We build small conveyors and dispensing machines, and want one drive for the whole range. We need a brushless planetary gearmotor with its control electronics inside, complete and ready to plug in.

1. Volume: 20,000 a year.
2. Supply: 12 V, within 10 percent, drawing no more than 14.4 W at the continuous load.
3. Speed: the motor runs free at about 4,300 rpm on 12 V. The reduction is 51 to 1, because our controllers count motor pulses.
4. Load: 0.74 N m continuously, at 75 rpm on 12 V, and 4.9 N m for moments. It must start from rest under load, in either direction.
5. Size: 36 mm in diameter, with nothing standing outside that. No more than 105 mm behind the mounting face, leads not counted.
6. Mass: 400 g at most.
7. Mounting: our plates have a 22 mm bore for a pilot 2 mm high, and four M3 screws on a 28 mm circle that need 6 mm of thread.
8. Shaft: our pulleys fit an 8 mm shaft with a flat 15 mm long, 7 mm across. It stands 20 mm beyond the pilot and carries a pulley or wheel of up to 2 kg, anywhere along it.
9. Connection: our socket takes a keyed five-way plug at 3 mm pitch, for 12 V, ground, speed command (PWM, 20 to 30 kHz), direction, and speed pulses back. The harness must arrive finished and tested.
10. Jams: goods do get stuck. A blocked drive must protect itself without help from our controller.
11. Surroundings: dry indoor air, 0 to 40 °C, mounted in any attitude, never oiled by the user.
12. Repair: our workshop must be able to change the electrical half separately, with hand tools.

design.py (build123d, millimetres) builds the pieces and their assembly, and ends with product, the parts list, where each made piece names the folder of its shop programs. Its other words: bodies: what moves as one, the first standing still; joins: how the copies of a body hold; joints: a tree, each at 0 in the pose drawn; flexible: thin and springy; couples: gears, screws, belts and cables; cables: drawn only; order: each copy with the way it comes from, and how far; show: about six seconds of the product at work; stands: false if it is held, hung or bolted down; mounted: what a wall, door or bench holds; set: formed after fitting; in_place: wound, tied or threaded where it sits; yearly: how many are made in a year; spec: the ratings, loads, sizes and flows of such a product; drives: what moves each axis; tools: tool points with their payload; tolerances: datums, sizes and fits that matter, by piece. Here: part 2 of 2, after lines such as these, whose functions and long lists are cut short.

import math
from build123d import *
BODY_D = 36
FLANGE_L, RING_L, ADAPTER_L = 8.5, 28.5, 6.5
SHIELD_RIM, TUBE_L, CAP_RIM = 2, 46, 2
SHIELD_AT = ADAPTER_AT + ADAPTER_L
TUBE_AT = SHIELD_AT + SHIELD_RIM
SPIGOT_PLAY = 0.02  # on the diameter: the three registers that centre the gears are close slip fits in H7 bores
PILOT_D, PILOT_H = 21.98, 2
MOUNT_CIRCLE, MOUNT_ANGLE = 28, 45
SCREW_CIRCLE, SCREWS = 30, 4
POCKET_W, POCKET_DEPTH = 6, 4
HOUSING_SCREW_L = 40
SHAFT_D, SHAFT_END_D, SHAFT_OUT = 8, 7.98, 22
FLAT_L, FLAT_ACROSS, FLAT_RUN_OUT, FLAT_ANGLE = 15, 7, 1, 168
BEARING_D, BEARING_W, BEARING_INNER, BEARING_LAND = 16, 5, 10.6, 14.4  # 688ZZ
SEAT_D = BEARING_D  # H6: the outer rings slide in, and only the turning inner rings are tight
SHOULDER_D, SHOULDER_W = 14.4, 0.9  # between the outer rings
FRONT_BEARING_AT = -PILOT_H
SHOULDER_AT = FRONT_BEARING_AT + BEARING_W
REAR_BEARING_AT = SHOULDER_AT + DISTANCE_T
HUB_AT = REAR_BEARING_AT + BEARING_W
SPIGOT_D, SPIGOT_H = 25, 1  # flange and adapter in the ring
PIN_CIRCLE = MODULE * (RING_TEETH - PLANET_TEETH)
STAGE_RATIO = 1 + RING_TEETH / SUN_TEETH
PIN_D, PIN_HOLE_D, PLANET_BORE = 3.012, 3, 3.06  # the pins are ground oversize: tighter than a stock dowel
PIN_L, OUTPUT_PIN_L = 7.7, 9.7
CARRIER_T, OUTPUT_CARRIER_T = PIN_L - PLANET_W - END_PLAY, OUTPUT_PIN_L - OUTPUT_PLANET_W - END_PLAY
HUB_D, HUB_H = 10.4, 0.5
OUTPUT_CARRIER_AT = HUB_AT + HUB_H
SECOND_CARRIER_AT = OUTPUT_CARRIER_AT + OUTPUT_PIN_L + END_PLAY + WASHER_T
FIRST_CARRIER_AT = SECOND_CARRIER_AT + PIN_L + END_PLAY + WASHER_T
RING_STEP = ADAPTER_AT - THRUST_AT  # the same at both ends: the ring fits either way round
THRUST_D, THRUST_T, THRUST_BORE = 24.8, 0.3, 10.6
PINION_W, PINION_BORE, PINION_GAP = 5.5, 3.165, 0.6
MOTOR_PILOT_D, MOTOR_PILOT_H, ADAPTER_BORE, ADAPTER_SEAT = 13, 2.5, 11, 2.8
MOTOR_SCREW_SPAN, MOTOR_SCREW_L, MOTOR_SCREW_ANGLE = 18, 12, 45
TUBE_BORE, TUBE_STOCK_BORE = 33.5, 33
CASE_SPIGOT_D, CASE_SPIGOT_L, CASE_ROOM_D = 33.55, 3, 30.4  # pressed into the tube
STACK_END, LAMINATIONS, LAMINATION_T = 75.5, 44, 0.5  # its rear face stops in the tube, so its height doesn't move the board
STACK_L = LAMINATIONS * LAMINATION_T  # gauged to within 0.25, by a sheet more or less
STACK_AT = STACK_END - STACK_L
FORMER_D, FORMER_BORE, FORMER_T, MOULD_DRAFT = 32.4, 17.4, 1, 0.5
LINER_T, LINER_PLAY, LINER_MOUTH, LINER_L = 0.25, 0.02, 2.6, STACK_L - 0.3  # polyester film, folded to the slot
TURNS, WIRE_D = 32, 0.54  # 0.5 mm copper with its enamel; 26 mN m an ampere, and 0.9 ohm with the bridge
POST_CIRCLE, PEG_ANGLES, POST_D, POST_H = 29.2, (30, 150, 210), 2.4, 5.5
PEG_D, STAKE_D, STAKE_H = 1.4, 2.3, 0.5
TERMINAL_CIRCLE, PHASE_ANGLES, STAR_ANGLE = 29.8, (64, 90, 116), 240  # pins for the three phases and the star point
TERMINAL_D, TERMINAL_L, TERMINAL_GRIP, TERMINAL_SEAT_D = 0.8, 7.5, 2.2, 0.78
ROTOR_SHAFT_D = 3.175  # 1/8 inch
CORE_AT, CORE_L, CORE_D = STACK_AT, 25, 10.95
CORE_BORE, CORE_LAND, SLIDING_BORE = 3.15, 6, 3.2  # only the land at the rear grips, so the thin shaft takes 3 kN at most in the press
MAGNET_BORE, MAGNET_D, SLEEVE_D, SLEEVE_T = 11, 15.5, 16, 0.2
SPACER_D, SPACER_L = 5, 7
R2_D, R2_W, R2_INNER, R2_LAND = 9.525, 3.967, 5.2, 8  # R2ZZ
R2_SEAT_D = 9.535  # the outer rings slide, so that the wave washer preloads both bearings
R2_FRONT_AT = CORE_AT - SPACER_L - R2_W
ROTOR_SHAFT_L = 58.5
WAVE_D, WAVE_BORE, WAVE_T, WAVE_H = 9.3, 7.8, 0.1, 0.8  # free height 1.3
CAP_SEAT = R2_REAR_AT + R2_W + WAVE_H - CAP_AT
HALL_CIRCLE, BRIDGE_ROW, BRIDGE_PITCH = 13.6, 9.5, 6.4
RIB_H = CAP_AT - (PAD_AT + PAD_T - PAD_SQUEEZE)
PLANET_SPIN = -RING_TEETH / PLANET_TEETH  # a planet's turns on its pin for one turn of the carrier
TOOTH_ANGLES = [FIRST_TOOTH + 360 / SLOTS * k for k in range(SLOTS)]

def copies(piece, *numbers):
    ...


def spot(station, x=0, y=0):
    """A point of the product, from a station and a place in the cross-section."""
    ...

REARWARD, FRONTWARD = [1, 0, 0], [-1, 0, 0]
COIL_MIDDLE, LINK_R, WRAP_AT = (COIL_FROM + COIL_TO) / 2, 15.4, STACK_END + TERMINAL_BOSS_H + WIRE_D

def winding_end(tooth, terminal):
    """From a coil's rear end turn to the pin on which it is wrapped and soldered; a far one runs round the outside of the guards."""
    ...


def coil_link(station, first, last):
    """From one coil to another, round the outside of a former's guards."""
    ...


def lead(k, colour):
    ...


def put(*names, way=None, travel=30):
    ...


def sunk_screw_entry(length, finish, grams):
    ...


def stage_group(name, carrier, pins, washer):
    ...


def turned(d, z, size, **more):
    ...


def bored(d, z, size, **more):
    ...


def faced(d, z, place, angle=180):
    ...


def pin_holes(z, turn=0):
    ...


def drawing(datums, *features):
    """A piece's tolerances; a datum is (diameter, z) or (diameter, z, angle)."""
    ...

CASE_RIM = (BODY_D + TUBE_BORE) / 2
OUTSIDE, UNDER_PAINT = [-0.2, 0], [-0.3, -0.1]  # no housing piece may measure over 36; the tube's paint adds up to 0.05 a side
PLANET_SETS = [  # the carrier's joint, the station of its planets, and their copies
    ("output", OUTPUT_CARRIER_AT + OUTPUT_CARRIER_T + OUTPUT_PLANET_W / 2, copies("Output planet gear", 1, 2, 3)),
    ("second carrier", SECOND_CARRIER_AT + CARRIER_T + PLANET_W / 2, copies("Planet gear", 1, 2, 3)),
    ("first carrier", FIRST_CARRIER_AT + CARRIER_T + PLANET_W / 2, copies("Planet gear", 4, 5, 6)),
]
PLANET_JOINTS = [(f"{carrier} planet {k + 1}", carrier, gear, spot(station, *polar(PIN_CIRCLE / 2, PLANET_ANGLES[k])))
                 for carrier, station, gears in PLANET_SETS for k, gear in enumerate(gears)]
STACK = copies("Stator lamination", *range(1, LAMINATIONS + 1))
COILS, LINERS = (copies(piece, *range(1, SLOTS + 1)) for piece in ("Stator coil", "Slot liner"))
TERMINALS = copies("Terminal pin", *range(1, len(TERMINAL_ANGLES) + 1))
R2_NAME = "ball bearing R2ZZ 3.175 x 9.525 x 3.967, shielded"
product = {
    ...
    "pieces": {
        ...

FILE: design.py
        "Planet gear": {"folder": "planet_gear", "material": "alloy steel 42CrMo4", "finish": "steel"},
        "Output planet pin": {"folder": "output_planet_pin", "material": "bearing steel 100Cr6", "finish": "steel"},
        "Planet pin": {"folder": "planet_pin", "material": "bearing steel 100Cr6", "finish": "steel"},
        "Pinion": {"folder": "pinion", "material": "case-hardening steel 16MnCr5", "finish": "steel"},
        "Stage washer": {"folder": "stage_washer", "material": "spring steel", "finish": "steel"},
        "Thrust plate": {"folder": "thrust_plate", "material": "spring steel", "finish": "steel"},
        "Front shield": {"folder": "front_shield", "material": "aluminium A380", "finish": "aluminium"},
        "Motor tube": {"folder": "motor_tube", "material": "mild steel S235", "finish": "black paint"},
        "Rear cap": {"folder": "rear_cap", "material": "aluminium A380", "finish": "aluminium"},
        "Stator lamination": {"folder": "lamination", "material": "electrical steel M400-50A", "finish": "steel"},
        "Front coil former": {"folder": "front_former", "material": "PA6-GF30", "finish": "#d9776f plastic"},
        "Rear coil former": {"folder": "rear_former", "material": "PA6-GF30", "finish": "#d9776f plastic", "set": True},
        "Rotor shaft": {"folder": "rotor_shaft", "material": "stainless steel 420", "finish": "stainless steel"},
        "Rotor core": {"folder": "rotor_core", "material": "free-cutting steel 11SMnPb30", "finish": "steel"},
        "Rotor sleeve": {"folder": "rotor_sleeve", "material": "stainless steel 304", "finish": "stainless steel"},
        "Rotor spacer": {"folder": "rotor_spacer", "material": "brass C360", "finish": "brass"},
        "Driver board": {"folder": "driver_board", "material": "FR4", "finish": "green"},
        "Thermal pad": {"folder": "thermal_pad", "material": "silicone", "finish": "#7f9cc0 rubber"},
        "Insulating disc": {"folder": "insulating_disc", "material": "PET", "finish": "white plastic"},
        "Grommet": {"folder": "grommet", "material": "rubber NBR", "finish": "black rubber"},
        "Housing screw": sunk_screw_entry(HOUSING_SCREW_L, "blackened steel", 1.9),
        "Motor screw": sunk_screw_entry(MOTOR_SCREW_L, "zinc steel", 0.7),
        "Output bearing outer": {"bought": "BEARING 688"},
        "Output bearing inner": {"bought": "BEARING 688"},
        "Rotor bearing outer": {"bought": R2_NAME, "material": "bearing steel", "finish": "steel", "grams": 1.0},
        "Rotor bearing inner": {"bought": R2_NAME, "material": "bearing steel", "finish": "steel", "grams": 0.4},
        "Shim ring": {"bought": "shim ring 8 x 10 x 0.2, steel", "material": "steel strip, cold rolled", "finish": "steel", "grams": 0.04},
        "Distance ring": {"bought": "shim ring 8 x 10 x 1, steel, 0.05 under at most", "material": "steel strip, cold rolled", "finish": "steel", "grams": 0.22},
        "Terminal pin": {"bought": f"coil terminal pin {TERMINAL_D} x {TERMINAL_L}, knurled, tinned brass, 8 A", "material": "brass", "finish": "tin", "grams": 0.03},
        "Circlip": {"bought": "shaft circlip DIN 471 8 x 0.8, groove 7.6 x 0.9", "material": "spring steel", "finish": "blackened spring steel", "grams": 0.235, "flexible": True},
        "Stator coil": {"bought": f"enamelled copper wire 0.5 mm, class 155, {TURNS} turns", "material": "copper", "finish": "copper", "grams": 3.7},
        # Like the wire, the film comes on a roll: the winding line's inserter cuts, creases and pushes it in
        "Slot liner": {"bought": f"slot insulation film, polyester laminate {LINER_T} x {LINER_L}, class 155", "material": "PET", "finish": "white plastic", "grams": 0.18},
        "Rotor magnet": {"bought": f"neodymium ring magnet {MAGNET_D} x {MAGNET_BORE} x {CORE_L}, N42SH, four poles, sinusoidal field", "material": "neodymium", "finish": "nickel", "grams": 17.6},
        "Wave washer": {"bought": f"wave spring washer for bearing R2, {WAVE_D} x {WAVE_BORE} x {WAVE_T}, 6 N", "material": "spring steel", "finish": "bright steel", "grams": 0.02, "flexible": True},
        "Plug": {"bought": "keyed crimp plug Micro-Fit 3.0, 5 ways, with latch, 8.5 A", "material": "nylon", "finish": "black plastic", "grams": 1.2},
    },
    "bodies": {
        "frame": ["Output flange-1"],
        "output": ["Output shaft-1", "Distance ring-1", "Shim ring-1", "Circlip-1", *copies("Output bearing inner", 1, 2), *copies("Output planet pin", 1, 2, 3)],
        "second carrier": ["Second carrier-1", "Stage washer-1", *copies("Planet pin", 1, 2, 3)],
        "first carrier": ["First carrier-1", "Stage washer-2", *copies("Planet pin", 4, 5, 6)],
        "rotor": ["Rotor shaft-1", "Rotor core-1", "Rotor magnet-1", "Rotor sleeve-1", "Pinion-1", *copies("Rotor spacer", 1, 2), *copies("Rotor bearing inner", 1, 2)],
        **{name: [gear] for name, _, gear, _ in PLANET_JOINTS},
    },
    "joins": [
        *[[ring, "Output shaft-1", "press"] for ring in copies("Output bearing inner", 1, 2)],  # up to 0.011 tight, and held between hub and circlip
        ["Circlip-1", "Output shaft-1", "snap"],
        *[[pin, "Output shaft-1", "press"] for pin in copies("Output planet pin", 1, 2, 3)],
        *[[pin, "Second carrier-1", "press"] for pin in copies("Planet pin", 1, 2, 3)],
        *[[pin, "First carrier-1", "press"] for pin in copies("Planet pin", 4, 5, 6)],
        *[[end, "Motor tube-1", "press"] for end in ("Front shield-1", "Rear cap-1")],  # pressed in with retaining compound
        *[[a, b, "glue"] for a, b in zip(STACK, STACK[1:])],  # the strip's bonding varnish
        *[[sheet, "Motor tube-1", "glue"] for sheet in STACK],
        ["Front coil former-1", STACK[0], "glue"],  # held by the coils and their varnish
        ["Rear coil former-1", STACK[-1], "glue"],  # held by the coils and their varnish
        *[[liner, STACK[LAMINATIONS // 2], "glue"] for liner in LINERS],  # by the coils' varnish
        *[[pin, "Rear coil former-1", "press"] for pin in TERMINALS],
        *[[pin, "Driver board-1", "solder"] for pin in TERMINALS],
        *[[coil, former, "tie"] for coil in COILS for former in ("Front coil former-1", "Rear coil former-1")],
        ["Rotor core-1", "Rotor shaft-1", "press"],
        ["Pinion-1", "Rotor shaft-1", "press"],
        *[[ring, "Rotor shaft-1", "press"] for ring in copies("Rotor bearing inner", 1, 2)],  # a push fit against its spacer
        ["Rotor magnet-1", "Rotor core-1", "glue"],
        ["Rotor sleeve-1", "Rotor magnet-1", "glue"],
        ["Rear coil former-1", "Driver board-1", "stake"],
        ["Insulating disc-1", "Rear cap-1", "glue"],  # self-adhesive
        ["Thermal pad-1", "Rear cap-1", "glue"],  # self-adhesive
    ],
    "joints": [
        {"name": "output", "type": "hinge", "on": "frame", "moves": "output", "at": spot(REAR_BEARING_AT), "axis": REARWARD},
        {"name": "second carrier", "type": "hinge", "on": "frame", "moves": "second carrier", "at": spot(SECOND_CARRIER_AT), "axis": REARWARD},
        {"name": "first carrier", "type": "hinge", "on": "frame", "moves": "first carrier", "at": spot(FIRST_CARRIER_AT), "axis": REARWARD},
        {"name": "rotor", "type": "hinge", "on": "frame", "moves": "rotor", "at": spot(STACK_AT + STACK_L / 2), "axis": REARWARD},
        *[{"name": name, "type": "hinge", "on": carrier, "moves": name, "at": centre, "axis": REARWARD} for name, carrier, _, centre in PLANET_JOINTS],
    ],
    "couples": [
        {"follows": "second carrier", "drive": "output", "ratio": STAGE_RATIO, "between": ["Second carrier-1", "Output planet gear-1"]},
        {"follows": "first carrier", "drive": "second carrier", "ratio": STAGE_RATIO, "between": ["First carrier-1", "Planet gear-1"]},
        {"follows": "rotor", "drive": "first carrier", "ratio": STAGE_RATIO, "between": ["Pinion-1", "Planet gear-4"]},
        *[{"follows": name, "drive": carrier, "ratio": PLANET_SPIN, "between": [gear, "Ring housing-1"]} for name, carrier, gear, _ in PLANET_JOINTS],
    ],
    "drives": [{"joint": "output", "by": [STACK[LAMINATIONS // 2], "Rotor magnet-1"], "rated": 0.74, "peak": 4.9, "speed": 450, "brake": False}],
    "tools": [{"on": "Output shaft-1", "at": spot(FLAT_L / 2 - SHAFT_OUT), "payload_kg": 2}],
    # Rail 12 V: from the host's fused supply, which its emergency stop cuts; 1.2 A rated, 4.8 A at the limit; plug, red and black 22 AWG leads, board J1.
    # Rail 3.3 V: regulator U2 on the board, 15 mA, for the supervisor U6, the Hall latches and the pull-ups.
    # Motor: bridge Q1 to Q6, driven by U1; three terminal pins soldered in J2, the star point's pin in J3; opposite coils linked at the front.
    # Sensors: Hall latches U3 to U5 under the board, read by U1 through tracks; PTC thermistor R31 at the star point's pin. No brake, encoder, fan or stop button.
    # Signals, all through U6: blue PWM in (open: it stands), white direction in, yellow speed pulses out (open drain, with 4k7 to 3.3 V on the board).
    # Protection: U1 limits the driving current to 4.8 A. U6 switches off a locked rotor after 2 s and any load over 1.5 A rms in 60 s,
    # holds the braking current to 1.4 A (3.1 N m), and reverses only at rest. R31 switches U1 off at 105 C by itself.
    "cables": [
        *[lead(k, colour) for k, colour in enumerate(("blue", "yellow", "white", "black", "red"))],
        *[winding_end(round(tooth), terminal) for tooth, terminal in zip(TOOTH_ANGLES, (*PHASE_ANGLES, *[STAR_ANGLE] * 3))],
        *[coil_link(STACK_AT - FORMER_T - (k + 1) * 0.6, TOOTH_ANGLES[k], TOOTH_ANGLES[k + 3]) for k in range(3)],
    ],
    "order": [
        # The harness comes tested, with plug and grommet on; the grommet leads its five tinned ends into the board, where they are soldered
        {"group": "board", "steps": [put("Driver board-1"), put("Grommet-1", way=REARWARD, travel=10)]},
        {"group": "stator", "steps": [
            put(STACK[0]), *[put(sheet, way=REARWARD, travel=5) for sheet in STACK[1:]], put(*LINERS, way=REARWARD, travel=25),
            put("Front coil former-1", way=FRONTWARD, travel=15), put("Rear coil former-1", way=REARWARD, travel=15), put(*TERMINALS, way=REARWARD, travel=10),
            {"put": COILS, "in_place": "wound"},  # the winder wraps each end on its pin; the pins are dip soldered and the coils varnished
            put("@board", way=REARWARD, travel=20)]},  # pegs staked and pins soldered in the open
        {"group": "rotor", "steps": [
            put("Rotor shaft-1"), put("Rotor core-1", way=REARWARD, travel=42), put("Rotor magnet-1", way=REARWARD, travel=42), put("Rotor sleeve-1", way=REARWARD, travel=42),
            put("Rotor spacer-1", way=FRONTWARD), put("Rotor spacer-2", way=REARWARD), put("Rotor bearing outer-1", "Rotor bearing inner-1", way=FRONTWARD)]},
        {"group": "cap", "steps": [
            put("Rear cap-1"), put("Insulating disc-1", way=FRONTWARD, travel=12), put("Thermal pad-1", way=FRONTWARD, travel=12), put("Wave washer-1", way=FRONTWARD, travel=12)]},
        {"group": "motor", "steps": [
            put("Motor tube-1"), put("@stator", way=FRONTWARD, travel=55), put("@rotor", way=FRONTWARD, travel=65),  # harness first; the rotor on a guide
            put("Front shield-1", way=FRONTWARD),  # the press tool finds the key and the two tapped holes, and so sets where the leads leave
            put("Pinion-1", way=FRONTWARD), put("Rotor bearing outer-2", "Rotor bearing inner-2", way=REARWARD),  # each with the shaft's other end on an anvil
            put("@cap", way=REARWARD),  # its open notch over the leads; it slides in on the grommet and the key, and only then is pressed
            put("Adapter-1", way=FRONTWARD), put(*copies("Motor screw", 1, 2), way=FRONTWARD)]},
        # Each output bearing is pressed by its inner ring, with the carrier on an anvil: no force passes through the balls
        {"group": "output", "steps": [
            put("Output shaft-1"), put(*copies("Output planet pin", 1, 2, 3), way=REARWARD, travel=12),
            put("Output bearing outer-2", "Output bearing inner-2", way=FRONTWARD, travel=35), put("Distance ring-1", way=FRONTWARD)]},
        stage_group("second stage", "Second carrier-1", (1, 2, 3), "Stage washer-1"),
        stage_group("first stage", "First carrier-1", (4, 5, 6), "Stage washer-2"),
        put("Output flange-1"),
        put("@output", way=REARWARD, travel=35),
        put("Output bearing outer-1", "Output bearing inner-1", way=FRONTWARD),
        put("Shim ring-1", way=FRONTWARD, travel=25),
        put("Circlip-1", way=FRONTWARD, travel=25),
        put("Ring housing-1", way=REARWARD, travel=15),
        put(*PLANET_SETS[0][2], way=REARWARD), put("@second stage", way=REARWARD),
        put(*PLANET_SETS[1][2], way=REARWARD), put("@first stage", way=REARWARD),
        put(*PLANET_SETS[2][2], way=REARWARD), put("Thrust plate-1", way=REARWARD, travel=10),
        put("@motor", way=REARWARD),  # shaft down, turned until the pinion meshes; motor and board are changed as one spare part, shaft down again
        put(*copies("Housing screw", 1, 3, 2, 4), way=FRONTWARD, travel=65),  # crosswise, to 1.2 N m: the ring slips at 15 N m
        put("Plug-1", way=[0, 0, 1], travel=10),
    ],
    "show": [{"move": {"output": 360}, "seconds": 3, "steady": True}, {"move": {"output": 0}, "seconds": 3, "steady": True}],
    # Registers: 0.048 of play at most, so the ring stands within 0.06 of the output's axis, where the teeth allow 0.11.
    # The wave washer's room: 0.8 within 0.22, of its travel from 1.3 to 0.1. The thermal pad's squeeze: 0.6 within 0.45.
    "tolerances": {
        "Output flange": drawing([(SCREW_CIRCLE, FLANGE_L, MOUNT_ANGLE), (SPIGOT_D - SPIGOT_PLAY, FLANGE_L + SPIGOT_H / 2)],
                                 turned(SPIGOT_D - SPIGOT_PLAY, FLANGE_L + SPIGOT_H / 2, "js6"), turned(PILOT_D, -PILOT_H / 2, [-0.02, 0.02], position=0.04),
                                 turned(BODY_D, (POCKET_DEPTH + FLANGE_L) / 2, OUTSIDE),
                                 *[bored(SEAT_D, s + BEARING_W / 2, "H6", position=0.015, ra=1.6) for s in (FRONT_BEARING_AT, REAR_BEARING_AT)],
                                 *[faced((SEAT_D + SHOULDER_D) / 2, s, 0.02) for s in (SHOULDER_AT, SHOULDER_AT + SHOULDER_W)]),
        "Ring housing": drawing([(SCREW_CIRCLE, 0), (SPIGOT_D, RING_STEP / 2)],  # the broach is led by a bore that is cut with the first register
                                bored(SPIGOT_D, RING_STEP / 2, "H7"), bored(SPIGOT_D, RING_L - RING_STEP / 2, "H7", position=0.02), faced(SCREW_CIRCLE, RING_L, 0.05),
                                faced(THRUST_D, RING_L - RING_STEP, 0.03), turned(BODY_D, RING_STEP / 2, OUTSIDE)),
        "Adapter": drawing([(SCREW_CIRCLE, 0, MOUNT_ANGLE), (SPIGOT_D - SPIGOT_PLAY, -SPIGOT_H / 2)],
                           turned(SPIGOT_D - SPIGOT_PLAY, -SPIGOT_H / 2, "js6"), bored(MOTOR_PILOT_D, ADAPTER_L - ADAPTER_SEAT / 2, "H7", position=0.02),
                           faced(MOTOR_SCREW_SPAN, -SPIGOT_H, 0.02), turned(BODY_D, ADAPTER_L / 2, OUTSIDE)),
        "Output shaft": drawing([((HUB_D + SHAFT_D) / 2, HUB_AT), (SHAFT_D, REAR_BEARING_AT)],
                                turned(SHAFT_END_D, FLAT_L / 2 - SHAFT_OUT, [-0.01, 0.01], ra=0.8), turned(SHAFT_D, REAR_BEARING_AT, "js5", ra=0.4),
                                *pin_holes(OUTPUT_CARRIER_AT + OUTPUT_CARRIER_T / 2, -FLAT_ANGLE)),
        **{name: drawing([(PIN_CIRCLE, CARRIER_T)], *pin_holes(CARRIER_T / 2)) for name in ("First carrier", "Second carrier")},
        **{name: drawing([], turned(PIN_D, PIN_L / 2, "js5", ra=0.2)) for name in ("Planet pin", "Output planet pin")},
        "Rotor shaft": drawing([], turned(ROTOR_SHAFT_D, ROTOR_SHAFT_L / 2, "js5", ra=0.2)),
        "Rotor core": drawing([(CORE_D / 2, 0)], faced(CORE_D / 2, CORE_L, 0.05)),
        "Rotor spacer": drawing([((SPACER_D + SLIDING_BORE) / 2, 0)], faced((SPACER_D + SLIDING_BORE) / 2, SPACER_L, 0.03)),
        "Pinion": drawing([], bored(PINION_BORE, PINION_W / 2, "JS5")),
        "Motor tube": drawing([(CASE_RIM, TUBE_L), (TUBE_BORE, TUBE_L - CASE_SPIGOT_L / 2)],
                              bored(TUBE_BORE, TUBE_L - CASE_SPIGOT_L / 2, "JS7"), bored(TUBE_BORE, CASE_SPIGOT_L / 2, "JS7", position=0.03),
                              faced(CASE_RIM, 0, 0.05), faced((TUBE_BORE + TUBE_STOCK_BORE) / 2, STACK_END - TUBE_AT, 0.05), turned(BODY_D, TUBE_L / 2, UNDER_PAINT)),
        "Front shield": drawing([(CASE_RIM, SHIELD_RIM), (CASE_SPIGOT_D, SHIELD_RIM + CASE_SPIGOT_L / 2)],
                                turned(CASE_SPIGOT_D, SHIELD_RIM + CASE_SPIGOT_L / 2, "js7"), turned(MOTOR_PILOT_D - SPIGOT_PLAY, -MOTOR_PILOT_H / 2, "js6", position=0.02),
                                bored(R2_SEAT_D, R2_FRONT_AT - SHIELD_AT + R2_W / 2, "JS6", position=0.02, ra=1.6), faced(R2_LAND, R2_FRONT_AT - SHIELD_AT, 0.03), turned(BODY_D, SHIELD_RIM / 2, OUTSIDE)),
        "Rear cap": drawing([(CASE_RIM, 0), (CASE_SPIGOT_D, -CASE_SPIGOT_L / 2)],
                            turned(CASE_SPIGOT_D, -CASE_SPIGOT_L / 2, "js7"), bored(R2_SEAT_D, CAP_SEAT - R2_W / 2, "JS6", position=0.02, ra=1.6),
                            faced(R2_LAND, CAP_SEAT, 0.03), faced(2 * BRIDGE_ROW, -RIB_H, 0.12, 90), turned(BODY_D, CAP_RIM / 2, OUTSIDE)),
        "Rear coil former": drawing([(LINK_R * 2, 0, 0)], *[faced(POST_CIRCLE - (POST_D + PEG_D) / 2, POST_H, 0.07, a) for a in PEG_ANGLES]),
    },
    "stands": False,
    "mounted": ["Output flange-1"],
    "spec": {
        "grams": 400,
        "volts": 12, "watts": 14.4, "rpm": 4300,
        "mates": [["Output flange-1", f"PCD {MOUNT_CIRCLE}"], ["Output flange-1", "M3"]],
        "loads": [{"joint": "output", "newton_metres": 4.9}],
    },
}
